Hello,

We sell garden tools online and want to add a small camera-guided robotic lawn mower for home owners who won't lay a boundary wire. We plan on 20,000 a year. It should keep a lawn of 400 m² in a day, stop work when it rains and return to its dock.

It must cut at least 180 mm wide, with a height that the owner sets from the phone, from 25 mm or lower to 60 mm or higher. Our gardens have slopes of up to 35 %. The ratings are agreed: 18 V, 2.3 hours on a charge at an average of 40 W, and IPX6, because people hose these machines down.

It travels by parcel and comes back by parcel if the buyer is unhappy. So it ships assembled, within 650 x 470 x 290 mm and 12.5 kg before packing, and one person can carry it safely. Owners must be able to change blades and battery at home with ordinary hand tools. It also needs basic controls and a status display on the machine itself.

It has to pass IEC 60335-2-107. We want the blades still within two seconds of a stop command or of the nose being lifted. People hit the stop hard: allow 200 N from a flat hand, and 200 N pushed against the front.

The dock exists already. Two sprung fingers, 44 mm apart and 90 mm above the ground, press on the front with 5 N each and give 21 V at up to 3 A. The mower may arrive 4 mm off to the side and 3 mm off in height.

The manufacturer has an assembly hall, a machine shop and a sheet-metal shop. Its regular suppliers cover castings, forgings, extrusions, stampings, turned and sintered parts, plastic and rubber mouldings, formed sheet, tube, springs, electronics, motors and batteries.

Regards

---

**What the slope and the parcel ask**

I start at 11 kg, or 108 N. A 35 % slope is 19.3°, so the pull along it is 108 x 0.33 = 36 N. With a tenth of the weight for rolling in grass, the wheels must push 46 N. The parcel limit leaves only 1.5 kg above my estimate, and that settles the drive.

Four driven wheels would grip best, but each gearmotor weighs 0.9 kg. Two more bring the mower to 12.8 kg, over the limit, and four fixed wheels scrub the turf in every turn. I take two driven rear wheels, which also steer, and two castors under the nose.

Grip then depends on the rear axle, so the 0.9 kg battery goes behind it, at x = -53 mm. I estimate two thirds of the weight there, 68 N on the slope, which needs a friction of 46 / 68 = 0.68. With the pack in the nose, some 350 mm further forward, the figure would be about 0.78. Even 0.68 is a lot on wet grass, so the tyres get deep lugs and the slope must be tried, also in reverse, when weight shifts to the castors.

Each wheel is 200 mm across and needs 46 x 0.1 / 2 = 2.3 N m. A 25 W brushless motor with a 100:1 planetary gearbox gives 4.5 N m rated, 9 N m peak and 30 rpm, which is 0.31 m/s. The wheel's middle stands 29 mm outside the gearbox face. A kerb knock of three times the static 36 N bends the 12 mm shaft with 3.1 N m, or 18 MPa. The gearbox is ordered with output bearings for that load. The shaft's flat would crush a plastic wheel, so a zinc hub takes the torque and passes it on through a hexagon.

**A cutter that moves while the box stays dry**

A rigid steel bar is the simplest cutter. At 2,800 rpm a bar of 200 x 40 x 2 mm holds about 18 J and delivers it to whatever it hits. Three small blades that swing on a disc hold about 0.7 J each and fold back. Each weighs 2.5 g and pulls on its pivot with 0.0025 x 293² x 0.083 = 18 N, which an M4 shoulder screw carries easily. The circle is 200 mm. A 60 W motor turns the disc directly, with 0.2 N m.

The phone sets the height, so the lift is powered. An eccentric with a 25 mm throw would be quick, but 15 N of carriage on 25 mm asks 0.38 N m, five times what a 22 mm gearmotor gives, and it needs a brake. An M8 screw holds by itself. The motor's 0.07 N m, through 18 and 36 teeth at 90 %, gives 126 N mm. At 1.6 N mm for each newton, friction included, that is 79 N.

The carriage slides on two 8 mm rods, with bushes 30 mm apart between centres. The rods stand close to the screw, 17 mm behind it. With a friction of 0.2 the lift then needs about 30 N. On the far side of the cup they would stand 99 mm from the screw, and 2 x 0.2 x 99 / 30 = 1.3: friction would grow faster than the push, and the carriage would jam. One rod floats sideways in its seats, so that the pair can't bind.

For IPX6 I could seal the outer skin, but it's cut by wheel openings and by a bumper that has to move. So a closed tub and lid inside hold the electronics and the battery bay, and the skin only sheds water. A 5 mm sponge cord in a 3.2 mm groove seals the lid under 14 screws. A rubber bellows closes the cutter's opening, lip seals close the shafts, and a membrane vent lets the box breathe. The control panel has its own sealed tray and vent.

**Stopping: hand, nose and wall**

The stop is a bar of 38 x 96 mm that stands 11 mm proud, since a small button is easily missed. Two springs hold it up with 10 N. It trips at about 12 N after 1.2 mm, and bottoms after 4 mm. Its magnets hold two Hall switches on, so a lost magnet or a broken wire also stops the drives.

When the nose is lifted, both castors drop. After 8.5 of its 12 mm either one brakes the cutter through logic gates, without software. One castor down is mostly a hollow, and stops the mower itself only after 10 s. But a nose lifted by one corner looks the same, and blades that waited 10 s would miss the two seconds by far. So they brake at once, and some hollows stay uncut. A tail lifted by its grip drops neither; there a switch in the grip must brake the cutter, since the inertial unit can take a slow lift for a bump. Whether the fingers press on the grip's edge or its roof, and how the switch signals into the dry box, has to be worked out. For a tail raised elsewhere that unit brakes the cutter at a sudden tilt, and at 22° in any case. How sudden is to be set by trial, with slow lifts too, since the fixed limit has to clear the slope's 19.3° and lets the tail rise some 16 cm first, even on the flat.

At a wall, motor current alone is a poor sensor, because at rated torque the wheels would push 90 N, more than they can grip. The nose and the black band below it form one sprung bumper. Its two springs hold 17 N at rest and 25 N after 5 mm, so the dock's 10 N doesn't move it. Only the middle one of five sliders guides it sideways, so that a knock on a corner swings it and doesn't wedge it. The springs take up only 21 N x 5 mm = 0.1 J, while the mower carries 0.5 J at full speed. The camera must slow it to about 0.14 m/s first. The 5.2 mm seam allows no longer stroke.

**Materials and tools for 20,000 a year**

Formed sheet would do for the skin, but not for its posts, ledges and seats, so the large parts are injection moulded, mostly 2.5 to 3 mm thick with draft. Outside I use ASA, for sunlight. Tub, lid, wheels and cutter cup are PP with 30 % glass; the castor forks, motor mounts, cutter disc and lift frame are glass-filled nylon. Reaming trues the bush seats in the cup and the castor housings, because a moulded bore has draft. Pins and stems are headed from wire, and blades and contacts are stamped. Motors, gearboxes, battery, bearings, seals, camera, vision computer and display are bought.

The pack has five cells in series and three in parallel: 18 V x 6 Ah = 108 Wh. At 40 W, 2.3 hours use 92 Wh.

**Cables, assembly and service**

Cables run along the tub's walls in moulded forks. The cutter's lead has a loose turn for the 50 mm of lift. The lift's plug fits no socket but its own, so it can't enter the panel's and put motor voltage on it. Sealed plugs let shell and bumper come off without opening the dry box.

The tub is built first, with rods, carriage, lift frame and bellows, then drives, castor housings, boards and camera. The lid closes it for a leak test, with a dummy hatch on the battery bay and a dummy guard that clamps the bellows' lower end. Bumper, wheels and shell follow, then castor forks, guard, disc, battery and hatch.

The owner changes blades with a 3 mm hex key and the pack behind four cross-head screws, with a strap to pull it out. Without locker a blade can fly off, and few owners have any at hand. So the blade screws carry a dry locking patch, and spare blades come with new screws. The hatch screws form their own thread in plastic, so they stand a limited number of openings. How many is to be tested; if too few, their bosses need threaded inserts.

**Check against the brief**

- Size: met, 579 x 422 x 256 mm over grip and stop bar, within 650 x 470 x 290 mm.
- Mass: met by estimate, 11 kg of 12.5 kg; to be weighed.
- Cut: met, 200 mm wide against 180, and 20 to 70 mm high against 25 to 60.
- 400 m² in a day: two charges sweep 2 x 2.3 x 226 = 1,040 m², 2.6 times the lawn. Overlap to be tested.
- Slope: torque met, with 4.5 N m against 2.3; grip to be tested.
- 18 V: met. The 2.3 hours take 92 of 108 Wh if the average stays at 40 W; to be tested, since the blocking diode keeps the dock's 21 V from quite filling the pack.
- IPX6: to be tested.
- 200 N on the stop: the bar lands on its well, but the panel rests on sponge; to be tested.
- 200 N on the front: two sliders stop it, at 100 N each. That is about 13 MPa at the root of the tub's posts (100 N x 15.5 mm on the 120 mm³ of one rib). The 3 mm floor around them, the sliders' screws, the slots and an off-centre push are to be tested.
- Dock: met for the fingers' middles. The faces are 16 x 10 mm and centred at 89.5 mm, so the errors use 4 of 8 mm sideways and 3.5 of 5 mm in height. The recess takes tips up to 6 mm high; their size is to be asked, and a larger one needs a taller recess.
- Blades still in two seconds: to be tested, with braking through the windings, and for a lift by one corner too.
- The standard: missed so far. The guard is open to the grass at front and rear, so feet and hands can reach the blades. Both need a comb that keeps them out, with gaps set by the standard's probes; it may cost cutting power. The rest is to be tested.
- Carrying: missed so far. A grip under the tail keeps the hand away from the blades, but a lift by it doesn't stop them yet; its strength is to be tested. Parcel drops: to be tested in the carton.
- Owner service: met, with a 3 mm hex key, a cross-head screwdriver and patched blade screws; how many openings the hatch screws stand is to be tested.
- Controls and display: met, with stop bar, seven keys and a 4 inch screen.
- Rain: two electrodes sense it; stopping and going home are to be tested.
- Keeping to the lawn and finding the dock by camera: to be tested.

Two trade-offs remain open until the client has answered on them. About 110 mm of grass stays uncut beside a wall, because the body is wider than the disc. And the cutter doesn't float, so it can scalp a hump at the lowest setting.

Next come two changes that the model below still lacks, and release waits for both:

1. Draw the comb and probe it.
2. Design the grip's switch, set the sudden tilt by trial, and time the blades.

design.py (build123d, millimetres) builds the pieces and their assembly, and ends with product, the parts list, where each made piece names the folder of its shop programs. Its other words: bodies: what moves as one, the first standing still; joins: how the copies of a body hold; joints: a tree, each at 0 in the pose drawn; after: joints that move first; holds_by: the pair that keeps a setting, or hand, or load; lifted: off the floor for this move; stops: copies that meet at the end of a range; couples: gears, screws, belts and cables; rolls: how it runs on the floor; springs: their two ends; cables: drawn only; order: each copy with the way it comes from, and how far; show: about six seconds of the product at work; along: threaded on before the wire is fixed; yearly: how many are made in a year; spec: the ratings, loads, sizes and flows of such a product; turn: leaves its place by turning; drives: what moves each axis; tools: tool points with their payload; unit: two parts of one bought reducer or screw. Part 1 of 4:

FILE: design.py
import math
from functools import cache

from build123d import *


# ---------------------------------------------------------------- outer skin
WALL = 3
ROOF_CENTRE = [(-130, 217), (-60, 232), (20, 241), (100, 243), (220, 237), (350, 221), (410, 209), (470, 194)]  # x, z
ROOF_CREASE = [(-130, 130, 211), (-60, 130, 225), (20, 130, 233), (100, 131, 234), (220, 132, 228), (350, 131, 212), (424, 125, 197), (470, 118, 185)]  # x, y, z
SCALLOP_EDGE = [(-130, 240, 172), (-40, 236, 187), (29, 210, 205), (95, 174, 217), (141, 156, 220), (190, 145, 220), (250, 140, 217), (320, 139, 211)]
SCALLOP_VALLEY = [(-130, 252, 150), (-40, 249, 160), (29, 224, 178), (97, 188, 187), (141, 167, 201), (190, 154, 208), (250, 147, 210), (320, 146, 205)]
SHOULDER_FALL = [(-130, 50), (120, 50), (230, 51), (300, 48), (370, 44), (470, 44)]  # x, degrees
SCALLOP_FADE = (200, 310)  # x over which the scallops run out into the shoulder
BELT = [(0, 199, 190), (97, 188, 187), (245, 169, 186), (344, 157, 193), (424, 125, 196), (470, 96, 196)]
SILL_TOP = [(0, 204, 103), (144, 196, 103), (297, 182, 105), (387, 164, 106), (470, 132, 106)]
SHOULDER_R, FLANK_R, SILL_FALL = 170, 900, 40
PLAN_SIDE = [(-120, 0), (-118, 70), (-108, 135), (-85, 174), (-40, 198), (29, 211), (119, 209), (218, 199), (295, 186), (353, 174), (398, 161)]  # at the height of the sill
PLAN_FRONT = [(454, 0), (449, 58), (436, 108), (415, 149)]
PLAN_Z, PLAN_DRAFT = 95, 1
FACET = [(37, 208, 200), (119, 209, 91), (97, 188, 187)]  # the slanted face ahead of the wheel
SCOOP_AXIS_X = 160
SCOOP = [(300, 196), (289, 178), (281, 157), (278, 137), (281, 123), (288, 115), (299, 110)]  # radius, z at the lip's corner
LIP_X, LIP_Z, BAND_RISE = 405, 108, 5.5  # the line between grey and black rises to the nose
SEAM_X, SEAM_Z, SEAM_LEAN, SEAM_GAP = 290, 97, 28, 5.2
RIM_Z, ARCH_TOP_X, ARCH_FOOT_X = 197, 20, 114  # lower edge of the tail, and the wheel opening
BAND_BOTTOM = 50
PANEL_X, PANEL_L, PANEL_W, PANEL_R, PANEL_Z = 45, 164, 120, 14, 245
PLINTH_RIM, PLINTH_SLOPE, PLINTH_BLEND = 2, 48, 6
PORT_X, PORT_Y, PORT_Z, PORT_D, PORT_SEAT = 301, -168, 170, 14, 2.5  # on the right flank only
PORT_SWELL = [(21, -7.5), (17, -3.9), (13.2, 0.3), (10.4, 4), (8.6, 4), (7, 2.6)]  # radius, height
ROOF_RIBS = [(160, 229), (245, 223), (310, 215)]  # x, lower edge
TONGUE_GAP, TONGUE_T, TONGUE_BACK, TONGUE_FRONT = 1.2, 1.5, 3, 24  # the nose's lip that slides under the shell

# ---------------------------------------------------------------- screws in plastic
BIG = dict(d=3.9, pilot=3, clear=4.4, boss=8.4)
SMALL = dict(d=2.9, pilot=2.2, clear=3.3, boss=6.4)
RIB, BUSH_L, BUSH_GRIP = 1.8, 10, 0.03  # BUSH_GRIP: how much a plain bush's round seat is under its size
GROMMET_HOLE, GROMMET_SQUEEZE, TWIN = 12, 0.5, 0.9  # the hole passes a board's plug; TWIN: how far each lead of a pair lies off its middle
SOCKET_IN, OUTLET_Z, OUTLET_L = 12, 11.5, 12  # the sealed sockets' depth behind their wall, and where the lead leaves their angled plugs
HALL_D, HALL_L, HALL_HEAD, HALL_LEAD_D = 6, 6, 2, 2.5  # the proximity switches
MAGNET_D, MAGNET_H, GLUE_GAP, PRESS = 6, 3, 0.1, 0.2  # PRESS: how much a moulded seat is under what it grips
END_PLAY = 0.5

# ---------------------------------------------------------------- control panel
PANEL_T, PANEL_LEDGE, PANEL_GASKET_T, PANEL_SEAL = 2.5, 3.2, 2, 1.35
PANEL_UNDER = PANEL_Z - PANEL_T
LEDGE_Z = PANEL_UNDER - PANEL_SEAL - WALL
STOP_X, STOP_L, STOP_W, STOP_R, STOP_TOP = -11, 38, 96, 14, 256
STOP_WELL_Z, STOP_TRAVEL, STOP_WALL, STOP_PLAY = 238.5, 4, 2, 0.8
STOP_POSTS = [(STOP_X, y) for y in (-28, 28)]
DRAIN_D, DRAIN_OD, DRAIN_GASKET_T, DRAIN_SEAL = 15, 21, 3, 2  # the stop well's drains and their sponge rings
STOP_SPRING = dict(wire=0.7, outer=8.8, active_coils=5, free_length=22, fitted_length=STOP_TOP - STOP_WALL - STOP_WELL_Z)
KEY_D, KEY_PROUD, KEY_MAT, KEY_SQUEEZE = 12, 0.8, 1.2, 0.2
KEY_ROWS = (22, 38)
ROUND_KEYS = [(x, y) for x in KEY_ROWS for y in (-20, 20, 36)]
SQUARE_KEY = (KEY_ROWS[1], 0)
KEY_X = sum(KEY_ROWS) / 2
KEY_BOARD_L, KEY_BOARD_W, BOARD_T = 36, 90, 1.6
KEY_BOARD_Z = PANEL_UNDER - KEY_MAT - BOARD_T
KEY_PEGS = [(KEY_X - 11, -33), (KEY_X - 11, 7)]
KEY_PROPS = [(KEY_X, y) for y in (-28, -10, 10, 28)]
RAIN_Y, RAIN_WELL_L, RAIN_WELL_W, RAIN_DEPTH = -39, 18, 13, 1
RAIN_PINS = [(KEY_X + dx, RAIN_Y) for dx in (-3, 3)]
RAIN_PIN_D, RAIN_PIN_L, RAIN_HEAD_D, RAIN_HEAD_H, RAIN_HOLE = 2, 6, 3.6, 1, 3
WINDOW_X, WINDOW_L, WINDOW_W, WINDOW_R, WINDOW_T = 85, 76, 104, 9, 1
SCREEN_L, SCREEN_W = 56, 86
TRAY_Z, TRAY_TOP, TRAY_WALL = 225.5, LEDGE_Z - PANEL_SEAL, 2.4
TRAY_SCREWS = [(x, y) for x in (-26, 17, 65, 113) for y in (-50.5, 50.5)] + [(120, y) for y in (-17, 17)]  # close together where the window thins the panel
TRAY_GROMMET, TRAY_VENT = [(62, y) for y in (-36, 36)]
KEY_SOCKET, SCREEN_SOCKET, STOP_SOCKETS = (KEY_X + 11, -12), (KEY_X + 11, 18), [(KEY_X - 13.5, y) for y in (-16, 16)]
# The bar carries a yoke under the tray, whose two magnets hold two switches on. Pressed at an edge or a corner, it rocks on the
# yoke's far pads and the nearer magnet still sinks 2 mm. Either switch stops the mower after 1.2 mm, or if its magnet or a wire is lost.
YOKE_L, YOKE_W, YOKE_T, YOKE_PAD_D, YOKE_TOP, YOKE_POST_Z = 44, 88, 2.5, 5, TRAY_Z - 2, 233.5
STOP_SWITCHES, STOP_SWITCH_Z = [(STOP_X, y) for y in (-8, 8)], YOKE_TOP + 3.8

# ---------------------------------------------------------------- chassis
TUB_REAR, TUB_FRONT, TUB_HALF, TUB_R, TUB_DRAFT = -96, 376, 118, 36, 1.5  # at the rim
TUB_TOP, FLOOR_Z, WELL_Z, WELL_FRONT, TUB_EDGE_R = 186, 118, 58, 58, 6
FLOOR_TOP = FLOOR_Z + WALL
RIM_OUT, RIM_T, CORD_D, CORD_AT, GROOVE_W, GROOVE_DEPTH = 6.2, 5, 5, 1.6, 5.6, 3.2  # the cord is EPDM sponge
EAR_OUT, EAR_H = 10, 12
GRIP_OUT, GRIP_W, GRIP_H = 28, 106, 26  # the carrying grip under the tail
LID_SCREWS = [(x, s * (TUB_HALF + EAR_OUT)) for s in (-1, 1) for x in (-50, 45, 130, 215, 300)] + [(TUB_FRONT + EAR_OUT, y) for y in (-66, 66)] + [(TUB_REAR - EAR_OUT, y) for y in (-62, 62)]
LID_Z, DOME_X, DOME_L, DOME_W, DOME_Z, BLISTER_D, BLISTER_Z = 198, 186, 206, 176, 221, 31, 230
SHELL_POSTS = [(x, s * y, z) for s in (-1, 1) for x, y, z in ((-96, 118, 202), (88, 134, 215), (258, 134, 205))]
BAY_X, BAY_L, BAY_W, BAY_TOP = -53, 48, 160, 137.5
BATTERY_L, BATTERY_W, BATTERY_H, BATTERY_Z, PAD_T = 44.6, 156.6, 72, 62, 5
PLUG_Y, PLUG_Z, PLUG_L, PLUG_W, PLUG_BLADES = -68, 149, 16, 9, (-5, 0, 5)  # the socket that the pack is pushed onto
PLUG_SCREWS = [(BAY_X + dx, PLUG_Y) for dx in (-13.5, 13.5)]
PAD = (20, 100, 4)
STRAP_L, STRAP_W, STRAP_T = 90, 20, 1
HATCH_L, HATCH_W, HATCH_PLAY, HATCH_Z = 62, 200, 0.3, WELL_Z - WALL
HATCH_CORD, HATCH_GAP, HATCH_GLAND = 2.5, 1.9, 3.2  # its gasket is squeezed sideways, between spigot and bay
HATCH_SCREWS = [(BAY_X + dx, y) for dx in (-13, 13) for y in (-91, 91)]
MAIN_X, MAIN_L, MAIN_W, MAIN_Z = 10, 140, 116, 148
MAIN_SCREWS = [(x, y) for x in (BAY_X, 2 * MAIN_X - BAY_X) for y in (-51, 51)]
FRONT_X, FRONT_L, FRONT_W, FRONT_Z = 345, 26, 132, 124
FRONT_SCREWS = [(FRONT_X, y) for y in (-50, 50)]
VISION_X, VISION_L, VISION_W, VISION_Z = 302, 48, 80, 132
VISION_SCREWS = [(VISION_X + dx, y) for dx in (-19, 19) for y in (-35, 35)]
SOCKETS = dict(battery=(-22, -49), right=(14, -49), charge=(42, -49), panel=(-24, 49), left=(14, 49), lift=(43, 49), vision=(73, -34), sonar=(73, -18), cutter=(71, 3), front=(73, 31), home=(57, -30))  # on the main board
FRONT_SOCKET, CASTOR_SOCKET_Y, VISION_SOCKET_Y = (FRONT_X, 16), 60.5, 32
PANEL_SOCKET, SONAR_SOCKET, LID_VENT = (-55, 60), (322, -70), (-55, -60)  # in the lid
LANE_Y, LANE_Z, LOOP_Z = 96, 142, 177  # where the harness runs along the walls, and over the main board
CABLE_FORKS = [(x, y) for x in (108, 170, 240) for y in (-LANE_Y, LANE_Y)]
FORK_GAP, FORK_H = 11, 29
SKIRT_REAR, SKIRT_IN = 117, 94
SKIRT_SCREWS = [(x, 103) for x in (128, 228, 275)]

# ---------------------------------------------------------------- rear wheels
WHEEL_R, WHEEL_W, WHEEL_Y = 100, 38, 167
RIM_R, TYRE_R, LUGS, LUG_W = 90, 94, 20, 10
COVER_R, COVER_T, COVER_RISE, COVER_FOOT, SPOKES, SPOKE_W = 85.5, 2.4, 6, 10, 5, 27
SPOKE_TURN = 120  # the first spoke, from forward
CATCH_W, BARB = 14, 1.1
FIN_T, FIN_TURN, COVER_KEY_H, COVER_PLAY = 2.2, 18, 3, 0.1  # the wheel's fins centre the cover, and five of them key it
HUB_FLATS, HUB_Z, HUB_L = 19, -16, 20
SHAFT_D, SHAFT_FLAT, WHEEL_PLAY = 12, 11, 0.3
GEARBOX_D, GEARBOX_L, MOTOR_L, GEARBOX_PCD, GEARBOX_Y, GEARING = 42, 52, 58, 35, 138, 100
PAD_Y, SPIGOT_D, MOUNT_PITCH, MOUNT_T = 128, 50, 54, 3.5
SHAFT_END = WHEEL_Y + HUB_Z + HUB_L + WALL - GEARBOX_Y
SEAL_OD, SEAL_W, SEAL_AT = 22, 7, 3.2  # DIN 3760 shaft seals
MOUNT_SCREWS = [(a * MOUNT_PITCH / 2, b * MOUNT_PITCH / 2) for a in (-1, 1) for b in (-1, 1)]

# ---------------------------------------------------------------- cutter and lift
CUT_D, CUT_LOW, CUT_HIGH, CUT_Z, CUTTER_X = 200, 20, 70, 45, 175
BLADE_L, BLADE_W, BLADE_T, BLADE_EYE, BLADE_HOLE, BLADE_BEVEL, BLADES = 35, 18, 0.61, 8, 6.4, 20, 3
BLADE_R = math.sqrt((CUT_D / 2) ** 2 - (BLADE_W / 2) ** 2) - (BLADE_L - BLADE_EYE)
PIVOT_D, PIVOT_L, PIVOT_HEAD_D, PIVOT_HEAD_H, PIVOT_THREAD_L, PIVOT_KEY, PIVOT_KEY_DEPTH = 6, 1.6, 10, 3, 8, 3, 2.2
RELIEF_D, RELIEF_L = 2.9, 1.2  # DIN 76 undercut for M4
DISC_R, DISC_RIM_Z, DISC_Z, DISC_PCD = 85, 2.5, 10, 32  # heights above the blades
FLANGE_D, FLANGE_T, PILOT_D, PILOT_L, SPINDLE_D, SPINDLE_IN = 44, 7, 20, 6, 8, 10
HUB_PLAY, HUB_HOLE, HUB_CHAMFER, SET_SCREW_R = 0.02, 4.5, 0.5, 14
GUARD_R, GUARD_Z, GUARD_RIM_Z, GUARD_PCD, CUP_Z = 109, 27.5, 4, 63, 29
CHEEK_L, CHEEK_DROP, CHEEK_RAMP = 190, 6, 22  # the side guards, which reach below the blades
CUP_R, CUP_H, CUP_DRAFT, SLEEVE_DOWN, SLEEVE_UP = 42, 101, 0.75, 22, 16
CUTTER_MOTOR_D, CUTTER_MOTOR_L, CUTTER_PCD = 52, 64, 38
OPENING_R, FOLD_R, FOLDS, BELLOWS_R, BELLOWS_SEAT, BELLOWS_BEAD = 46, 57, 13, 64, 1.5, 0.5
CLAMP_R, CLAMP_SCREW_R, CLAMP_SCREWS, CLAMP_TURN = 75.5, 69, 6, 30
GUIDE_R, ROD_D, ROD_L, ROD_CHAMFER, SOCKET_Z = 58, 7.938, 102, 0.5, 127
ROD_TURNS = (-45, 45)  # near the lead screw, so that the carriage doesn't cock
RODS = [(GUIDE_R * math.cos(math.radians(a)), GUIDE_R * math.sin(math.radians(a))) for a in ROD_TURNS]
FRAME_Z, FRAME_FOOT_Z = 201, 132
FRAME_LEGS = [(a * 55, b * 66) for a in (-1, 1) for b in (-1, 1)]
HOME_AT = (-37, -37)
NUT_D, NUT_L, NUT_FLANGE_D, NUT_FLANGE_T = 12, 14, 15, 2
LEAD_D, LEAD_PITCH, JOURNAL_D, JOURNAL_FLAT, JOURNAL_LOW, JOURNAL_HIGH, LEAD_CLIP_D, LEAD_GROOVE = 8, 1.25, 5.85, 5.45, 6, 16, 5, 0.75
LEAD_Z, LEAD_L = SOCKET_Z + 1, FRAME_Z - SOCKET_Z - 2 - END_PLAY
MODULE, GEAR_TEETH, PINION_TEETH, GEAR_Z, GEAR_W, PINION_HUB = 1, 36, 18, 207, 6, 2
PINION_X = GUIDE_R + MODULE * (GEAR_TEETH + PINION_TEETH) / 2
LIFT_MOTOR_D, LIFT_MOTOR_L, LIFT_MOTOR_PCD, LIFT_SHAFT_D, LIFT_SHAFT_FLAT = 22, 50, 17, 4, 3.5

# ---------------------------------------------------------------- castors
CASTORS = [(343, y) for y in (-90, 90)]
CASTOR_R, CASTOR_W, TRAIL, CASTOR_DROP = 35, 30, 20, 12
FORK_IN, FORK_T, CROWN_Z, FORK_TOP = 16.4, 4, 74, 86
STEM_D, STEM_IN, COLLAR_D, COLLAR_T, STEM_CLIP_D = 9.9, 13, 15, 2, 8
HOUSING_L, HOUSING_T, HOUSING_SCREW_R = 29, 5, 19
STEM_CLIP_Z = FLOOR_Z + 1 + CASTOR_DROP
STEM_TOP, STEM_GROOVE = STEM_CLIP_Z + 4, 1.05
CASTOR_SWITCH_Z = STEM_TOP + MAGNET_H + 3.5  # it lets go at 12 mm, after 8.5 mm of the drop
AXLE_D, AXLE_HEAD_D, AXLE_HEAD_H, AXLE_CLIP_D, AXLE_GROOVE = 7.95, 13, 2.5, 7, 0.95
AXLE_GRIP = 2 * (FORK_IN + FORK_T) + 0.4

# ---------------------------------------------------------------- bumper, camera and contacts
BUMP = 5
DECK_Z, DECK_REAR, RUNNER_REAR, RUNNER_HALF = 101, 378, 253, 73
DECK_TOP = DECK_Z + WALL
RUNNER_RIBS, RUNNER_DEPTH = (-71, -37, 37, 71), 18
# Only the middle slider guides the bumper sideways. The other four carry it in wide slots, and the front pair stop it:
# a knock on a corner or a flank swings it about the far one of these, so that it can't wedge.
FRONT_SLIDERS, REAR_SLIDERS, MIDDLE_SLIDER = [(361, y) for y in (-56, 56)], [(265, y) for y in (-56, 56)], (325, 0)
SLIDERS = [*FRONT_SLIDERS, *REAR_SLIDERS, MIDDLE_SLIDER]
SLIDER_D, SLIDER_FLANGE_D, SLIDER_PLAY, SLIDER_T, SWING_PLAY, BUMP_SWING = 9, 21, 0.15, 2.5, 1.8, 0.8  # BUMP_SWING: degrees, at half stroke
BUMP_SPRING = dict(wire=0.9, outer=10, active_coils=9, free_length=45, fitted_length=35)
SPRING_X, SPRING_YS, SPRING_Z = 300, (-20, 20), DECK_TOP + 5.3
BUMP_MAGNETS, BUMP_MAGNET_Z = [(FRONT_X, y) for y in (-32, 32)], FLOOR_Z - 1
NOSE_SCREWS, NOSE_SCREW_Z = [(x, s * y) for s in (-1, 1) for x, y in ((417, 45), (399, 108))], 134
CONTACT_YS, CONTACT_X, CONTACT_W, CONTACT_H, CONTACT_T = (-22, 22), 448, 16, 10, 0.76
CONTACT_Z, CONTACT_SCREW_X, CONTACT_TAIL, DECK_HOLE_X = 97, 434, 9, 398
CONTACT_NECK, CONTACT_END, CONTACT_R = 2.5, 4.5, 1.5
DOCK_W, DOCK_H, DOCK_Z = 68, 15, 91.5  # the recess for the dock's fingers
CAMERA_Z, CAMERA_W, CAMERA_H, LENS_D, LENS_X = 176, 76, 24, 13, 438
CAMERA_GAP, CAMERA_SIDE_GAP = 2, 3.5  # between the fixed shroud and the nose
SHROUD_X, SHROUD_SCREWS, CAMERA_EAR_X, CAMERA_EAR_Y = 388, [(y, 170) for y in (-48, 48)], 423, 24
CAMERA_GROMMET, CHARGE_SOCKET = (0, 168), (0, 146)  # y, z in the tub's front wall


def tan(degrees):
    return math.tan(math.radians(degrees))


def ring_of(radius, count, turn=0, x=0, y=0):
    return [(x + radius * math.cos(a := math.radians(turn + 360 * k / count)), y + radius * math.sin(a)) for k in range(count)]


def turned(*profile):
    """A body of revolution about z, from (radius, z) corners."""
    return Solid.revolve(Face(Wire.make_polygon([(r, 0, z) for r, z in profile])), 360, Axis.Z)


def peg(d, root, tip, draft=1):
    """A round post that is d across at its tip and grows towards its root."""
    return turned((0, root), (d / 2 + abs(tip - root) * tan(draft), root), (d / 2, tip), (0, tip))


def bore(d, mouth, floor, lead=0.5, draft=0):
    """The room of a hole with a lead-in at its mouth."""
    return turned((0, mouth), (d / 2 + lead, mouth), (d / 2, mouth + math.copysign(lead, floor - mouth)), (d / 2 - abs(floor - mouth) * tan(draft), floor), (0, floor))


def ribbed_seat(d, mouth, floor):
    """The room of a seat that grips by crush ribs, which yield before its wall does."""
    ribs = peg(1.2, floor, mouth + math.copysign(0.6, floor - mouth), 0)
    return bore(d + 0.1 + 2 * abs(floor - mouth) * tan(0.6), mouth, floor, 0.4, 0.6) - [Pos(at) * ribs for at in ring_of((d - PRESS) / 2 + 0.6, 6 if d > 6 else 3)]


def bush_seat(d, z0, z1):
    """The room of a reamed seat that takes a plain bush of that size at each end."""
    return bore(d - BUSH_GRIP, z0, (z0 + z1) / 2, 0.4) + bore(d - BUSH_GRIP, z1, (z0 + z1) / 2, 0.4)


def pilot(screw, mouth, floor):
    """The hole that a thread-forming screw bites in."""
    return bore(screw["pilot"], mouth, floor, 0.4, 0.55)


def drafted(face, z0, z1, draft):
    """A flat outline drawn from z0 to z1, smaller on the way by draft degrees."""
    block = Solid.extrude(face.translate((0, 0, z0)), (0, 0, z1 - z0))
    sides = [f for f in block.faces() if abs(f.normal_at().Z) < 0.5]
    return block.draft(sides, Plane((0, 0, z0), z_dir=(0, 0, z1 - z0)), draft) if draft else block


def slab(x, y, z0, z1, length, width, radius, draft=0):
    """A block with round corners, of that size at z0."""
    with BuildSketch() as outline:
        with Locations((x, y)):
            RectangleRounded(length, width, radius) if radius else Rectangle(length, width)
    return drafted(outline.sketch.face(), z0, z1, draft)


def rib(a, b, root, tip, thick=RIB):
    """A drafted rib between two points of the plan."""
    a, b = Vector(a), Vector(b)
    return Pos((a + b) / 2) * Rot(Z=math.degrees(math.atan2((b - a).Y, (b - a).X))) * slab(0, 0, root, tip, (b - a).length, thick, 0, 0.5)


def fin(thick, *profile):
    """A gusset along x from (x, z) corners; it is thickest at the first corner's height."""
    root = profile[0][1]
    return Solid.make_loft([Wire.make_polygon([(x, s * (thick / 2 - abs(z - root) * tan(0.5)), z) for x, z in profile]) for s in (-1, 1)], ruled=True)


def put(shape, places=((0, 0),)):
    with Locations(*places):
        add(shape)


def cut(shape, places=((0, 0),)):
    with Locations(*places):
        add(shape, mode=Mode.SUBTRACT)


def bosses(screw, places, root, tip, mouth, floor):
    """Posts from root to tip, with pilot holes for thread-forming screws from mouth to floor."""
    put(peg(screw["boss"], root, tip), places)
    cut(pilot(screw, mouth, floor), places)


def holes(d, places, z0, z1):
    cut(peg(d, z0, z1, 0), places)


def spun(count, turn=0):
    return [Rot(Z=turn + 360 * k / count) for k in range(count)]


def soften(edges, z, radius):
    fillet(edges.filter_by(lambda e: abs(e.center().Z - z) < 1e-3 and e.bounding_box().size.Z < 1e-3), radius)


# ---------------------------------------------------------------- the outer skin
def along(table, x):
    """The other values of a table of (x, ...) rows at x, on a natural spline through them."""
    spans, values = [b[0] - a[0] for a, b in zip(table, table[1:])], []
    k = max(0, min(sum(row[0] <= x for row in table), len(spans)) - 1)
    t = min(max((x - table[k][0]) / spans[k], 0), 1)
    for column in list(zip(*table))[1:]:
        rates, bend = [(b - a) / h for a, b, h in zip(column, column[1:], spans)], [0] * len(table)
        for i in [*range(1, len(spans))] * 20:
            bend[i] = (6 * (rates[i] - rates[i - 1]) - spans[i - 1] * bend[i - 1] - spans[i] * bend[i + 1]) / (2 * (spans[i - 1] + spans[i]))
        values.append(column[k] * (1 - t) + column[k + 1] * t - spans[k] ** 2 * t * (1 - t) * (bend[k] * (2 - t) + bend[k + 1] * (1 + t)) / 6)
    return values


def bowed(a, b, radius, share=0.5):
    """A point of the outward arc from a to b in a cross section."""
    chord = b - a
    return a + chord * share + Vector(0, -chord.Z, chord.Y) * (chord.length * share * (1 - share) / (2 * radius))


def bow(a, middle, b):
    return Edge.make_bezier(a, middle * 2 - (a + b) / 2, b)


def inset(section, x, depth):
    """The corners of a cross section, moved square to the skin by depth."""
    here, ahead, moved = section(x), section(x + 1), []
    normals = [Vector(0, -(b - a).Z, (b - a).Y).normalized() for a, b in zip(here, here[1:])]
    for k, point in enumerate(here):
        before, after = normals[max(k - 1, 0)], normals[min(k, len(normals) - 1)]
        way = (before + after).normalized()
        moved.append(point - way * (depth * math.hypot(1, (ahead[k] - point).dot(way)) / way.dot(after)))
    return moved


def roof_section(x):
    """Centre, crease, scallop edge, valley and the shoulder's far end."""
    crease, edge, valley = (Vector(x, *along(line, x)) for line in (ROOF_CREASE, SCALLOP_EDGE, SCALLOP_VALLEY))
    fall = math.radians(along(SHOULDER_FALL, x)[0])
    down = lambda length, turn=0: Vector(0, math.cos(fall - turn / SHOULDER_R), -math.sin(fall - turn / SHOULDER_R)) * length
    t = min(max((x - SCALLOP_FADE[0]) / (SCALLOP_FADE[1] - SCALLOP_FADE[0]), 0), 1)
    edge += (crease + down(10, 40) - edge) * t * t * (3 - 2 * t)
    valley += (crease + down(20, 35) - valley) * t * t * (3 - 2 * t)
    return [Vector(x, 0, *along(ROOF_CENTRE, x)), crease, edge, valley, valley + down(50)]


def flank_section(x):
    """The flank from above the belt down to the sill, and the sill's slope."""
    belt, sill = Vector(x, *along(BELT, x)), Vector(x, *along(SILL_TOP, x))
    return [bowed(belt, sill, FLANK_R, -0.6), sill, sill + Vector(0, 1, -tan(SILL_FALL)) * 40]


def across(point):
    return Vector(point.X, -point.Y, point.Z)


def roof(depth):
    wires = []
    for x in range(-130, 471, 20):
        centre, *side = inset(roof_section, x, depth)
        centre, foot = Vector(x, 0, centre.Z), Vector(x, 340, 20)
        arcs = [(a, bowed(a, b, SHOULDER_R), b) for a, b in zip(side, side[1:])]
        wires.append(Wire([
            bow(across(side[0]), centre, side[0]), *(bow(*arc) for arc in arcs),
            Edge.make_line(side[-1], foot), Edge.make_line(foot, across(foot)), Edge.make_line(across(foot), across(side[-1])),
            *(bow(*map(across, arc[::-1])) for arc in arcs[::-1])]))
    return Solid.make_loft(wires)


def plan_wire(z, depth):
    """The outline seen from above, at height z: tail and sides, the bowed front, and a round corner on each side."""
    def curve(half):
        points = [Vector(x, -y, z) for x, y in half[:0:-1]] + [Vector(x, y, z) for x, y in half]
        return Edge.make_spline(points)
    shift = depth + (z - PLAN_Z) * tan(PLAN_DRAFT)
    side, front = ([c @ (k / n) + (c % (k / n)).cross(Vector(0, 0, way)) * shift for k in range(n + 1)] for c, n, way in ((curve(PLAN_SIDE), 60, 1), (curve(PLAN_FRONT), 12, -1)))
    side, front = Edge.make_spline(side), Edge.make_spline(front)
    corners = [Edge.make_spline([side @ end, front @ end], [(side % end) * way, (front % end) * -way]) for end, way in ((0, -1), (1, 1))]
    return Wire([side, corners[1], front, corners[0]])


@cache
def plan(depth, low=30, high=270):
    return Solid.make_loft([plan_wire(z, depth) for z in (low, high)], ruled=True)


def flank_recess(depth):
    wires = []
    for x in range(0, 471, 47):
        top, sill, edge = inset(flank_section, x, depth)
        far = [edge, Vector(x, 270, edge.Z), Vector(x, 270, top.Z), top]
        wires.append(Wire([bow(top, bowed(top, sill, FLANK_R), sill), *(Edge.make_line(a, b) for a, b in zip([sill, *far], far))]))
    a, b, c = map(Vector, FACET)
    normal = (c - a).cross(b - a).normalized()
    return Solid.make_loft(wires).split(Plane(a - normal * depth, z_dir=normal))


@cache
def scoop(depth):
    points = [Vector(r, z) for r, z in SCOOP]
    ways = [(points[min(k + 1, len(points) - 1)] - points[max(k - 1, 0)]).normalized() for k in range(len(points))]
    points = [p + Vector(w.Y, -w.X) * depth for p, w in zip(points, ways)]
    with BuildSketch(Plane.XZ.rotated((0, 0, -50))) as profile:
        with BuildLine():
            Spline(*points)
            Polyline(points[-1], (330, points[-1].Y - 8), (330, points[0].Y + 30), points[0])
        make_face()
    groove = Solid.revolve(profile.sketch.face(), 100, Axis.Z).translate((SCOOP_AXIS_X, 0, 0))
    return groove.rotate(Axis((LIP_X, 0, LIP_Z), (0, 1, 0)), -BAND_RISE)


def panel_slab(out, z0, z1, draft=0):
    """The panel's outline, larger by out all round."""
    return slab(PANEL_X, 0, z0, z1, PANEL_L + 2 * out, PANEL_W + 2 * out, PANEL_R + out, draft)


def plinth(depth):
    rim = PLINTH_RIM - depth * 0.4
    return panel_slab(rim, PANEL_Z - depth, PANEL_Z - depth - 26, -PLINTH_SLOPE)


@cache
def skin(depth):
    """The body's outer shape, or what lies deeper in it than depth."""
    recess = flank_recess(depth)
    return ((roof(depth) & plan(depth)) - recess - recess.mirror(Plane.XZ) - scoop(depth) + plinth(depth)).solid()


def band_z(x):
    return LIP_Z + (x - LIP_X) * tan(BAND_RISE)


def seam_x(z):
    return SEAM_X + (z - SEAM_Z) * tan(SEAM_LEAN)


def side_cut(*points):
    """A side-view outline, drawn through the whole width."""
    return Solid.extrude(Face(Wire.make_polygon([(x, -300, z) for x, z in points])), (0, 600, 0))


def shell_zone():
    return side_cut((-200, RIM_Z), (ARCH_TOP_X - 12, RIM_Z), (ARCH_TOP_X + 3, RIM_Z - 7), (ARCH_FOOT_X, band_z(ARCH_FOOT_X) + 6), (ARCH_FOOT_X + 2, band_z(ARCH_FOOT_X + 2)), (SEAM_X, SEAM_Z), (seam_x(320), 320), (-200, 320))


def nose_zone():
    return side_cut((SEAM_X + SEAM_GAP, band_z(SEAM_X + SEAM_GAP)), (520, band_z(520)), (520, 320), (seam_x(320) + SEAM_GAP, 320))


def below_band(x0, x1, drop=0, low=BAND_BOTTOM):
    return side_cut((x0, low), (x1, low), (x1, band_z(x1) - drop), (x0, band_z(x0) - drop))


@cache
def hollow_skin():
    near = panel_slab(25, PANEL_Z - 20, PANEL_Z - 1)
    plinth_foot = skin(0).edges().filter_by(lambda e: near.is_inside(e @ 0) and near.is_inside(e @ 1))
    return skin(0).fillet(PLINTH_BLEND, plinth_foot) - skin(WALL)


PORT = Plane((PORT_X, PORT_Y, PORT_Z), x_dir=(1, 0, 0), z_dir=(0, -1, 0))


def port_swell():
    with BuildPart() as swell:
        with BuildSketch(Plane.XZ):
            with BuildLine():
                Spline(*PORT_SWELL)
                Polyline(PORT_SWELL[-1], (0, PORT_SWELL[-1][1]), (0, -9), (PORT_SWELL[0][0], -9), PORT_SWELL[0])
            make_face()
        revolve(axis=Axis.Z)
    return PORT * swell.part - skin(WALL / 2)


def make_shell():
    with BuildPart() as shell:
        add(hollow_skin() & shell_zone())
        add(port_swell())
        cut(peg(PORT_D, -9, 9, 0), [PORT])
        cut(slab(0, -20, -PORT_SEAT, -14, 21, 61, 10.4, -10), [PORT * Rot(X=-0.6)])  # the sensor's seat
        inside = [Pos(x, y) * peg(BIG["boss"], z + 20, z) for x, y, z in SHELL_POSTS]
        inside += [rib((x, -128), (x, 128), z + 14, z, 1.9) for x, z in ROOF_RIBS]
        add(Compound(inside) & skin(WALL / 2))
        cut(Compound([Pos(at) * pilot(BIG, 0, 20) for at in SHELL_POSTS]) & skin(WALL - 0.8))
        add(panel_slab(1.5, PANEL_Z - 1, LEDGE_Z, 1))  # the ledge that the panel lies on
        cut(panel_slab(0.2, PANEL_UNDER - PANEL_SEAL, PANEL_Z + 1, -1))
        cut(panel_slab(-PANEL_LEDGE, LEDGE_Z - 10, PANEL_Z))
    return shell.part


def seam_plane(ahead):
    return Plane((SEAM_X + ahead, 0, SEAM_Z), x_dir=(0, 1, 0), z_dir=(1, 0, -tan(SEAM_LEAN)))


def tongue_body(depth, lean):
    """The skin's section at the seam, at that depth, carried along x with a draft."""
    outline = (skin(depth) & Face.make_rect(900, 900, seam_plane(0))).face().outer_wire()
    ends = [outline.scale(1 + lean * dx * tan(1) / 120, about=(SEAM_X, 0, SEAM_Z)).translate((dx, 0, 0)) for dx in (-TONGUE_BACK + min(lean, 0), TONGUE_FRONT - min(lean, 0))]
    return Solid.make_loft(ends, ruled=True)


def camera_box(out, x0, x1, wider=0):
    """The camera shroud's outline, larger by out all round and by wider at each side, from x0 forward."""
    out -= (x0 - SHROUD_X) * tan(1)
    return Plane.YZ * slab(0, CAMERA_Z, x0, x1, CAMERA_W + 2 * (out + wider), CAMERA_H + 2 * out, 6 + out, 1)


def make_nose():
    with BuildPart() as nose:
        add(hollow_skin() & nose_zone())
        inside, upper = tongue_body(WALL + TONGUE_GAP + TONGUE_T, -1), side_cut((200, SEAM_Z + 20), (500, SEAM_Z + 28), (500, 300), (200, 300))
        tongue = tongue_body(WALL + TONGUE_GAP, 1) + (tongue_body(WALL, 1) & nose_zone())  # the lip and its root
        add((tongue - inside) & upper & skin(WALL / 2))
        cut(camera_box(CAMERA_GAP, SHROUD_X + 30, 470, CAMERA_SIDE_GAP - CAMERA_GAP))
        posts = [Plane.YZ * Pos(y, NOSE_SCREW_Z) * peg(BIG["boss"], x + 26, x) for x, y in NOSE_SCREWS]
        add(Compound(posts) - scoop(WALL / 2))
        cut(pilot(BIG, 0, 12), [Plane.YZ * Pos(y, NOSE_SCREW_Z, x) for x, y in NOSE_SCREWS])
    return nose.part


def dock_recess():
    return Plane.YZ * slab(0, DOCK_Z, CONTACT_X, 470, DOCK_W, DOCK_H, 3, -2)


def contact_slots():
    return [Plane.YZ * slab(y, CONTACT_Z - CONTACT_T / 2 - 0.25, CONTACT_X - 5, CONTACT_X + 1, CONTACT_TAIL + 0.6, CONTACT_T + 0.7, 0) for y in CONTACT_YS]


def make_front_band():
    rear, spring_end = SEAM_X + SEAM_GAP, SPRING_X + BUMP_SPRING["fitted_length"]
    with BuildPart() as band:
        add(below_band(rear, 500))
        cut(plan(WALL) & side_cut((280, 40), (510, 40), (510, DECK_Z), (DECK_REAR, DECK_Z), (DECK_REAR - 1, band_z(DECK_REAR - 1) - WALL), (280, band_z(280) - WALL)))
        cut(plan(14) & side_cut((280, 40), (DECK_REAR, 40), (DECK_REAR, 130), (280, 130)))
        cut(Solid.make_loft([plan_wire(DECK_TOP, WALL), plan_wire(DECK_TOP + 14, WALL - 0.6)], ruled=True) & side_cut((DECK_REAR - 2, 90), (510, 90), (510, 130), (DECK_REAR - 2, 130)))
        put(slab(CONTACT_X + 6, 0, DECK_Z, DOCK_Z - DOCK_H / 2 - WALL, 18, DOCK_W + 2 * WALL + 1, 2, 1))
        add(plan(0), mode=Mode.INTERSECT)
        cut(dock_recess())
        cut(contact_slots())
        # the runner under the chassis, with its slots, spring seats and magnet posts
        put(slab((RUNNER_REAR + DECK_REAR) / 2 + 5, 0, DECK_Z, DECK_TOP, DECK_REAR - RUNNER_REAR + 10, 2 * RUNNER_HALF, 8))
        put(fin(2.2, (RUNNER_REAR + 20, DECK_Z), (CONTACT_SCREW_X - 4, DECK_Z), (DECK_REAR + 7, DECK_Z - RUNNER_DEPTH), (DECK_REAR - 38, DECK_Z - RUNNER_DEPTH)), [(0, y) for y in RUNNER_RIBS])
        for places, ends, sides in ((FRONT_SLIDERS, 0, SWING_PLAY), (REAR_SLIDERS, END_PLAY, SWING_PLAY), ([MIDDLE_SLIDER], END_PLAY, SLIDER_PLAY)):
            cut(slab(BUMP / 2, 0, DECK_Z, DECK_TOP, SLIDER_D + BUMP + 2 * ends, SLIDER_D + 2 * sides, SLIDER_D / 2), places)
        put(slab(spring_end + 1.5, 0, DECK_TOP, SPRING_Z + 5, 3, 10, 0, 0.5), [(0, y) for y in SPRING_YS])
        put(fin(RIB, (spring_end + 2, DECK_TOP), (spring_end + 12, DECK_TOP), (spring_end + 2, SPRING_Z + 4)), [(0, y) for y in SPRING_YS])
        put(peg(10, DECK_TOP, BUMP_MAGNET_Z), BUMP_MAGNETS)
        cut(peg(4, DECK_Z, BUMP_MAGNET_Z, 0.5), BUMP_MAGNETS)
        cut(bore(MAGNET_D + GLUE_GAP, BUMP_MAGNET_Z, BUMP_MAGNET_Z - MAGNET_H, 0.3), BUMP_MAGNETS)
        # the tabs that the nose is screwed to
        slim = (NOSE_SCREW_Z - DECK_TOP) * tan(0.5)
        put(slab(-WALL / 2, 0, DECK_TOP, NOSE_SCREW_Z + 6, WALL + 2 * slim, 20, 0, 0.5), NOSE_SCREWS)
        put(fin(2, (-1, DECK_TOP), (-14, DECK_TOP), (-1, NOSE_SCREW_Z + 2)), [(x, y + dy) for x, y in NOSE_SCREWS for dy in (-7.5, 7.5)])
        cut(Plane.YZ * peg(BIG["clear"], -5, 2, 0) + slab(-1.5, 0, 0, 8, 7, BIG["clear"], 0, -3), [(x, y, NOSE_SCREW_Z) for x, y in NOSE_SCREWS])
        contact_screws = [(CONTACT_SCREW_X, y) for y in CONTACT_YS]
        put(peg(SMALL["boss"] + 1, DECK_Z, CONTACT_Z), contact_screws)
        bosses(SMALL, contact_screws, DECK_TOP, DECK_TOP + 4, CONTACT_Z, DECK_TOP + 2.4)
        holes(12, [(DECK_HOLE_X, 0)], DECK_Z, DECK_TOP)
    return band.part


def skirt_body(depth):
    """The black band under the flank, and the liner that rises from it to the chassis floor."""
    shoulder = [(SKIRT_IN - 30, FLOOR_Z - depth), (146 - depth / 2, FLOOR_Z - depth), (186 - depth / 2, 70 - depth), (186, BAND_BOTTOM - depth), (SKIRT_IN - 30, BAND_BOTTOM - depth)]
    liner = Solid.extrude(Face(Wire.make_polygon([(100, y, z) for y, z in shoulder])), (200, 0, 0))
    return (liner + below_band(100, 300, depth, BAND_BOTTOM - depth)) & plan(depth)


def make_left_skirt():
    with BuildPart() as skirt:
        add(skirt_body(0) - skirt_body(WALL))
        ends = [rib((x, 124), (x, 220), FLOOR_Z, BAND_BOTTOM + 8, 2.8) for x in (SKIRT_REAR + 2.5, (SKIRT_REAR + SEAM_X) / 2 + 30, SEAM_X - 2.5)]
        add(Compound(ends) & skirt_body(WALL / 2))
        add(slab((SKIRT_REAR + SEAM_X) / 2, SKIRT_IN + 100, BAND_BOTTOM, FLOOR_Z, SEAM_X - SKIRT_REAR, 200, 0, 0.5), mode=Mode.INTERSECT)
        holes(BIG["clear"], SKIRT_SCREWS, FLOOR_Z - WALL, FLOOR_Z)
    return skirt.part


def make_right_skirt():
    with BuildPart() as skirt:
        add(make_left_skirt())
        mirror(about=Plane.XZ, mode=Mode.REPLACE)
    return skirt.part


def make_camera_shroud():
    with BuildPart() as shroud:
        add(camera_box(0, SHROUD_X, 460) - scoop(1.5))
        put(Plane.YZ * slab(0, SHROUD_SCREWS[0][1], SHROUD_X, SHROUD_X + WALL, 2 * SHROUD_SCREWS[1][0] + 12, 11, 5))
        cut(camera_box(-2.4, SHROUD_X - 1, 460) - scoop(4))
        put(Plane.YZ * Pos(0, CAMERA_Z) * peg(LENS_D + 4.5, LENS_X - 5, LENS_X + 2) - (camera_box(-2.4, SHROUD_X - 1, 460) - scoop(3)))
        cut(Plane.YZ * Pos(0, CAMERA_Z) * peg(LENS_D + 0.2, LENS_X - 12, LENS_X + 6, 0.5))
        ears = [Plane.YZ * Pos(y, CAMERA_Z) for y in (-CAMERA_EAR_Y, CAMERA_EAR_Y)]
        add(Compound([ear * peg(SMALL["boss"], LENS_X + 4, CAMERA_EAR_X) for ear in ears]) - scoop(3))
        cut(pilot(SMALL, CAMERA_EAR_X, CAMERA_EAR_X + 12), ears)
        holes(BIG["clear"], [Plane.YZ * Pos(at) for at in SHROUD_SCREWS], SHROUD_X, SHROUD_X + WALL)
    return shroud.part


def make_charging_contact():
    """The face lies on x = 0 and the tail under z = 0."""
    t, tail = CONTACT_T, CONTACT_X - CONTACT_SCREW_X
    with BuildPart() as contact:
        with BuildSketch(Plane.XY):
            with Locations((-(tail + CONTACT_END + t) / 2, 0)):
                Rectangle(tail + CONTACT_END - t, CONTACT_TAIL)
            with Locations((-tail, 0)):
                Circle(SMALL["clear"] / 2, mode=Mode.SUBTRACT)
        extrude(amount=-t)
        with BuildSketch(Plane.XZ):
            with Locations((-t, -2 * t)):
                Circle(2 * t)
                Circle(t, mode=Mode.SUBTRACT)
                Rectangle(2 * t, 2 * t, align=Align.MIN, mode=Mode.INTERSECT)
            with Locations((0, -2 * t)):
                Rectangle(t, 2, align=(Align.MIN, Align.MAX))
        extrude(amount=CONTACT_TAIL / 2, both=True)
        put(Plane.YZ * slab(0, -CONTACT_NECK - CONTACT_H / 2, 0, t, CONTACT_W, CONTACT_H, CONTACT_R))
    return contact.part


# ---------------------------------------------------------------- control panel
def stop_slab(out, z0, z1, draft):
    return slab(STOP_X, 0, z0, z1, STOP_L + 2 * out, STOP_W + 2 * out, STOP_R + out, draft)


def key_shapes(out, z0, z1, draft=0):
    return [Pos(at) * peg(KEY_D + 2 * out, z0, z1, draft) for at in ROUND_KEYS] + [slab(*SQUARE_KEY, z0, z1, KEY_D + 2 * out, KEY_D + 2 * out, 3.5 + out, draft)]

def make_panel():
    well = STOP_WELL_Z - STOP_WALL
    with BuildPart() as panel:
        add(panel_slab(0, PANEL_UNDER, PANEL_Z, 2))
        add(stop_slab(STOP_PLAY + STOP_WALL + 0.2, PANEL_UNDER, well, 1))
        cut(stop_slab(STOP_PLAY, STOP_WELL_Z, PANEL_Z + 1, -1))
        put(peg(DRAIN_D - 0.5, well, well - DRAIN_SEAL - 0.5) - peg(DRAIN_D - 3, well - DRAIN_SEAL - 0.5, well), STOP_POSTS)  # drip rings, which centre the gaskets
        holes(SMALL["boss"] + 0.9, STOP_POSTS, well, STOP_WELL_Z)
        cut(slab(0, 0, well, STOP_WELL_Z, DRAIN_D - 3.5, 2, 0.9), STOP_POSTS)  # rain runs out past the springs
        cut(key_shapes(-KEY_SQUEEZE, PANEL_UNDER, PANEL_Z))  # each key plugs its hole
        cut(slab(KEY_X, RAIN_Y, PANEL_Z - RAIN_DEPTH, PANEL_Z, RAIN_WELL_L, RAIN_WELL_W, 2))
        holes(RAIN_HOLE, RAIN_PINS, PANEL_UNDER, PANEL_Z)
        cut(slab(WINDOW_X, 0, PANEL_Z - WINDOW_T, PANEL_Z, WINDOW_L + 0.6, WINDOW_W + 0.6, WINDOW_R + 0.3))
        cut(slab(WINDOW_X, 0, PANEL_UNDER, PANEL_Z, SCREEN_L + 1, SCREEN_W + 1, 3))
        bosses(SMALL, TRAY_SCREWS, PANEL_UNDER, TRAY_Z + WALL, TRAY_Z + WALL, PANEL_UNDER - 0.5)
        put(peg(2.8, PANEL_UNDER, KEY_BOARD_Z - 1), KEY_PEGS)
    return panel.part


def make_panel_gasket():
    with BuildPart() as gasket:
        add(slab(0, 0, 0, PANEL_GASKET_T, PANEL_L, PANEL_W, PANEL_R))
        cut(slab(0, 0, 0, PANEL_GASKET_T, PANEL_L - 2 * PANEL_LEDGE, PANEL_W - 2 * PANEL_LEDGE, PANEL_R - PANEL_LEDGE))
    return gasket.part


def make_drain_gasket():
    with BuildPart() as gasket:
        with BuildSketch():
            Circle(DRAIN_OD / 2)
            Circle(DRAIN_D / 2, mode=Mode.SUBTRACT)
        extrude(amount=DRAIN_GASKET_T)
    return gasket.part


def make_display_window():
    with BuildPart() as window:
        with BuildSketch():
            RectangleRounded(WINDOW_L, WINDOW_W, WINDOW_R)
        extrude(amount=WINDOW_T)
    return window.part


def make_keypad():
    floor, top = PANEL_UNDER - KEY_MAT, PANEL_Z + KEY_PROUD
    with BuildPart() as keypad:
        add(slab(KEY_X, 0, floor, PANEL_UNDER + 0.1, KEY_BOARD_L, KEY_BOARD_W, 3))
        add(key_shapes(0, PANEL_UNDER, top, 1))
        soften(keypad.edges(), top, 0.6)
        cut(key_shapes(-1.1, floor, top - 1.2, 1))
        put(peg(3, top - 1.2, floor + 2.25), [*ROUND_KEYS, SQUARE_KEY])  # plungers on the switches
        holes(3, KEY_PEGS, floor, top)
        put(peg(RAIN_HOLE + 0.15, PANEL_UNDER, PANEL_Z - RAIN_DEPTH, 0), RAIN_PINS)  # sleeves that seal the electrodes
        holes(RAIN_PIN_D - 0.15, RAIN_PINS, floor, top)
    return keypad.part


def make_stop_bar():
    foot, under = STOP_WELL_Z + STOP_TRAVEL, STOP_TOP - STOP_WALL
    with BuildPart() as bar:
        add(stop_slab(0, foot, STOP_TOP, 2))
        soften(bar.edges(), STOP_TOP, 2.5)
        cut(stop_slab(-STOP_WALL, foot, under, 2))
        bosses(SMALL, STOP_POSTS, under, YOKE_POST_Z, YOKE_POST_Z, under)
        put(rib((1.5 - STOP_L / 2, 0), (STOP_L / 2 - 1.5, 0), under, under - 7, 1.3), [(STOP_X, y) for y in (-14, 0, 14)])
    return bar.part


def make_stop_yoke():
    """Screwed to the bar's posts through the drains; its four pads bear under the tray."""
    under = YOKE_TOP - YOKE_T
    pads = [(STOP_X + a * (YOKE_L - YOKE_PAD_D - 1) / 2, b * (YOKE_W - YOKE_PAD_D - 1) / 2) for a in (-1, 1) for b in (-1, 1)]
    with BuildPart() as yoke:
        add(slab(STOP_X, 0, under, YOKE_TOP, YOKE_L, YOKE_W, 3, 1))
        put(peg(YOKE_PAD_D, YOKE_TOP, TRAY_Z), pads)
        put(peg(10, YOKE_TOP, YOKE_POST_Z), STOP_POSTS)
        cut([peg(6.2, under, YOKE_POST_Z - STOP_WALL), peg(SMALL["clear"], under, YOKE_POST_Z, 0)], STOP_POSTS)
        put(peg(10, under, under - 2), STOP_SWITCHES)
        cut(bore(MAGNET_D + GLUE_GAP, YOKE_TOP, YOKE_TOP - MAGNET_H, 0.3), STOP_SWITCHES)
    return yoke.part


def make_panel_tray():
    """Closes the panel from below."""
    floor, well = TRAY_Z + WALL, STOP_WELL_Z - STOP_WALL
    with BuildPart() as tray:
        add(panel_slab(0, TRAY_TOP, TRAY_Z, 2))
        soften(tray.edges(), TRAY_Z, 2)
        cut(panel_slab(-TRAY_WALL, TRAY_TOP, floor, 2))
        put(peg(3, floor, KEY_BOARD_Z), KEY_PROPS)
        put(peg(DRAIN_OD, floor, well - DRAIN_SEAL), STOP_POSTS)  # the stop well drains through these, past the dry room
        cut(peg(DRAIN_D, TRAY_Z, well - DRAIN_SEAL), STOP_POSTS)
        put(peg(HALL_D + 4.5, floor, STOP_SWITCH_Z + HALL_L), STOP_SWITCHES)
        cut(ribbed_seat(HALL_D, STOP_SWITCH_Z + HALL_L, STOP_SWITCH_Z - 0.2), STOP_SWITCHES)
        holes(SMALL["clear"], TRAY_SCREWS, TRAY_Z, floor)
        holes(GROMMET_HOLE, [TRAY_GROMMET, TRAY_VENT], TRAY_Z, floor)
    return tray.part


def bare_board(length, width, drilled):
    with BuildPart() as board:
        with BuildSketch():
            RectangleRounded(length, width, 3)
            for x, y, d in drilled:
                with Locations((x, y)):
                    Circle(d / 2, mode=Mode.SUBTRACT)
        extrude(amount=BOARD_T)
    return board.part


KEY_BOARD_HOLES = [(x - KEY_X, y, 3) for x, y in KEY_PEGS] + [(x - KEY_X, y, RAIN_PIN_D + 0.2) for x, y in RAIN_PINS]
MAIN_BOARD_HOLES = [(x - MAIN_X, y, 3.2) for x, y in MAIN_SCREWS]
FRONT_BOARD_HOLES = [(x - FRONT_X, y, 3.2) for x, y in FRONT_SCREWS]


def make_key_board():
    return bare_board(KEY_BOARD_L, KEY_BOARD_W, KEY_BOARD_HOLES)


def make_main_board():
    return bare_board(MAIN_L, MAIN_W, MAIN_BOARD_HOLES)


def make_front_board():
    return bare_board(FRONT_L, FRONT_W, FRONT_BOARD_HOLES)


RAIN_PIN = [(0, -RAIN_PIN_L), (RAIN_PIN_D / 2 - 0.2, -RAIN_PIN_L), (RAIN_PIN_D / 2, 0.3 - RAIN_PIN_L), (RAIN_PIN_D / 2, 0), (RAIN_HEAD_D / 2, 0), (RAIN_HEAD_D / 2, RAIN_HEAD_H - 0.3), (RAIN_HEAD_D / 2 - 0.3, RAIN_HEAD_H), (0, RAIN_HEAD_H)]


def make_rain_electrode():
    with BuildPart() as pin:
        add(turned(*RAIN_PIN))
    return pin.part


def coil_spring(spring):
    with BuildPart() as coil:
        with BuildSketch():
            Circle(spring["outer"] / 2)
            Circle(spring["outer"] / 2 - spring["wire"], mode=Mode.SUBTRACT)
        extrude(amount=spring["fitted_length"])
    return coil.part


def make_stop_spring():
    return coil_spring(STOP_SPRING)


def make_bumper_spring():
    return coil_spring(BUMP_SPRING)


def make_bumper_slider():
    with BuildPart() as slider:
        neck, r = WALL + 2 * SLIDER_PLAY, SLIDER_D / 2
        add(turned((0, 0), (SLIDER_FLANGE_D / 2, 0), (SLIDER_FLANGE_D / 2, SLIDER_T), (r, SLIDER_T), (r, SLIDER_T + neck - 0.4), (r - 0.4, SLIDER_T + neck), (0, SLIDER_T + neck)))
        cut(peg(BIG["clear"] - 0.2, 0, SLIDER_T + neck, 0.5))
    return slider.part


# ---------------------------------------------------------------- chassis
def tub_slab(out, z0, z1, draft=0):
    """The tub's outline at the rim, larger by out all round."""
    return slab((TUB_REAR + TUB_FRONT) / 2, 0, z0, z1, TUB_FRONT - TUB_REAR + 2 * out, 2 * (TUB_HALF + out), TUB_R + out, draft)


@cache
def tub_body(depth):
    """A long tray, and a deeper well at the rear for the wheel motors and the battery."""
    with BuildPart() as tray:
        add(tub_slab(-depth, TUB_TOP, FLOOR_Z + depth, TUB_DRAFT))
        soften(tray.edges(), FLOOR_Z + depth, TUB_EDGE_R - depth)
        split(bisect_by=Plane.YZ)
    with BuildSketch() as outline:
        with Locations(((TUB_REAR + WELL_FRONT) / 2, 0)):
            Rectangle(WELL_FRONT - TUB_REAR - 2 * depth, 2 * (TUB_HALF - depth))
        fillet(outline.vertices().group_by(Axis.X)[0], TUB_R - depth)
        fillet(outline.vertices().group_by(Axis.X)[-1], 15 - depth)
    with BuildPart() as well:
        add(drafted(outline.sketch.face(), TUB_TOP, WELL_Z + depth, TUB_DRAFT))
        soften(well.edges(), WELL_Z + depth, TUB_EDGE_R - depth)
    return (tray.part + well.part).solid()


def bay(out):
    return bay_slab(out, WELL_Z, BAY_TOP + out)


def bay_slab(out, z0, z1):
    """The outline of the bay's mouth, larger by out all round."""
    return slab(BAY_X, 0, z0, z1, BAY_L + 2 * out, BAY_W + 2 * out, 6 + out, 1)


def rod_slot(mouth, floor):
    """The left rod floats sideways in its seats, so that the two rods can't bind the carriage."""
    return slab(0, 0, floor, mouth, ROD_D + 0.15, ROD_D + 1, ROD_D / 2, -0.5)


def wall_x(z):
    return TUB_FRONT - (TUB_TOP - z) * tan(TUB_DRAFT)


def axle_plane(side, y):
    """On the rear axle, with z pointing outward; side is -1 on the right."""
    return Plane((0, side * y, WHEEL_R), x_dir=(-side, 0, 0), z_dir=(0, side, 0))


def on_cutter(points):
    return [(CUTTER_X + x, y) for x, y in points]


def to_wall(x, y):
    """The nearest point of the tub's outline."""
    centre = Vector(min(max(x, TUB_REAR + TUB_R), TUB_FRONT - TUB_R), min(max(y, TUB_R - TUB_HALF), TUB_HALF - TUB_R))
    return centre + (Vector(x, y) - centre).normalized() * TUB_R


CLAMP_POINTS = ring_of(CLAMP_SCREW_R, CLAMP_SCREWS, CLAMP_TURN)
CASTOR_SCREWS = [at for x, y in CASTORS for at in ring_of(HOUSING_SCREW_R, 3, 0, x, y)]
SKIRT_POINTS = [(x, side * y) for side in (-1, 1) for x, y in SKIRT_SCREWS]


def grip():
    """A hood on the rear wall, which the fingers enter from below."""
    low, shrink = TUB_TOP - GRIP_H, WALL + GRIP_H * tan(TUB_DRAFT)
    with BuildPart() as hood:
        add(slab(TUB_REAR, 0, TUB_TOP, low, 2 * GRIP_OUT, GRIP_W, 10, TUB_DRAFT))
        cut(slab(TUB_REAR, 0, low, TUB_TOP - WALL, 2 * (GRIP_OUT - shrink) + 1.2, GRIP_W - 2 * shrink + 1.2, 7, TUB_DRAFT))
        soften(hood.edges(), low, 1)
    return hood.part
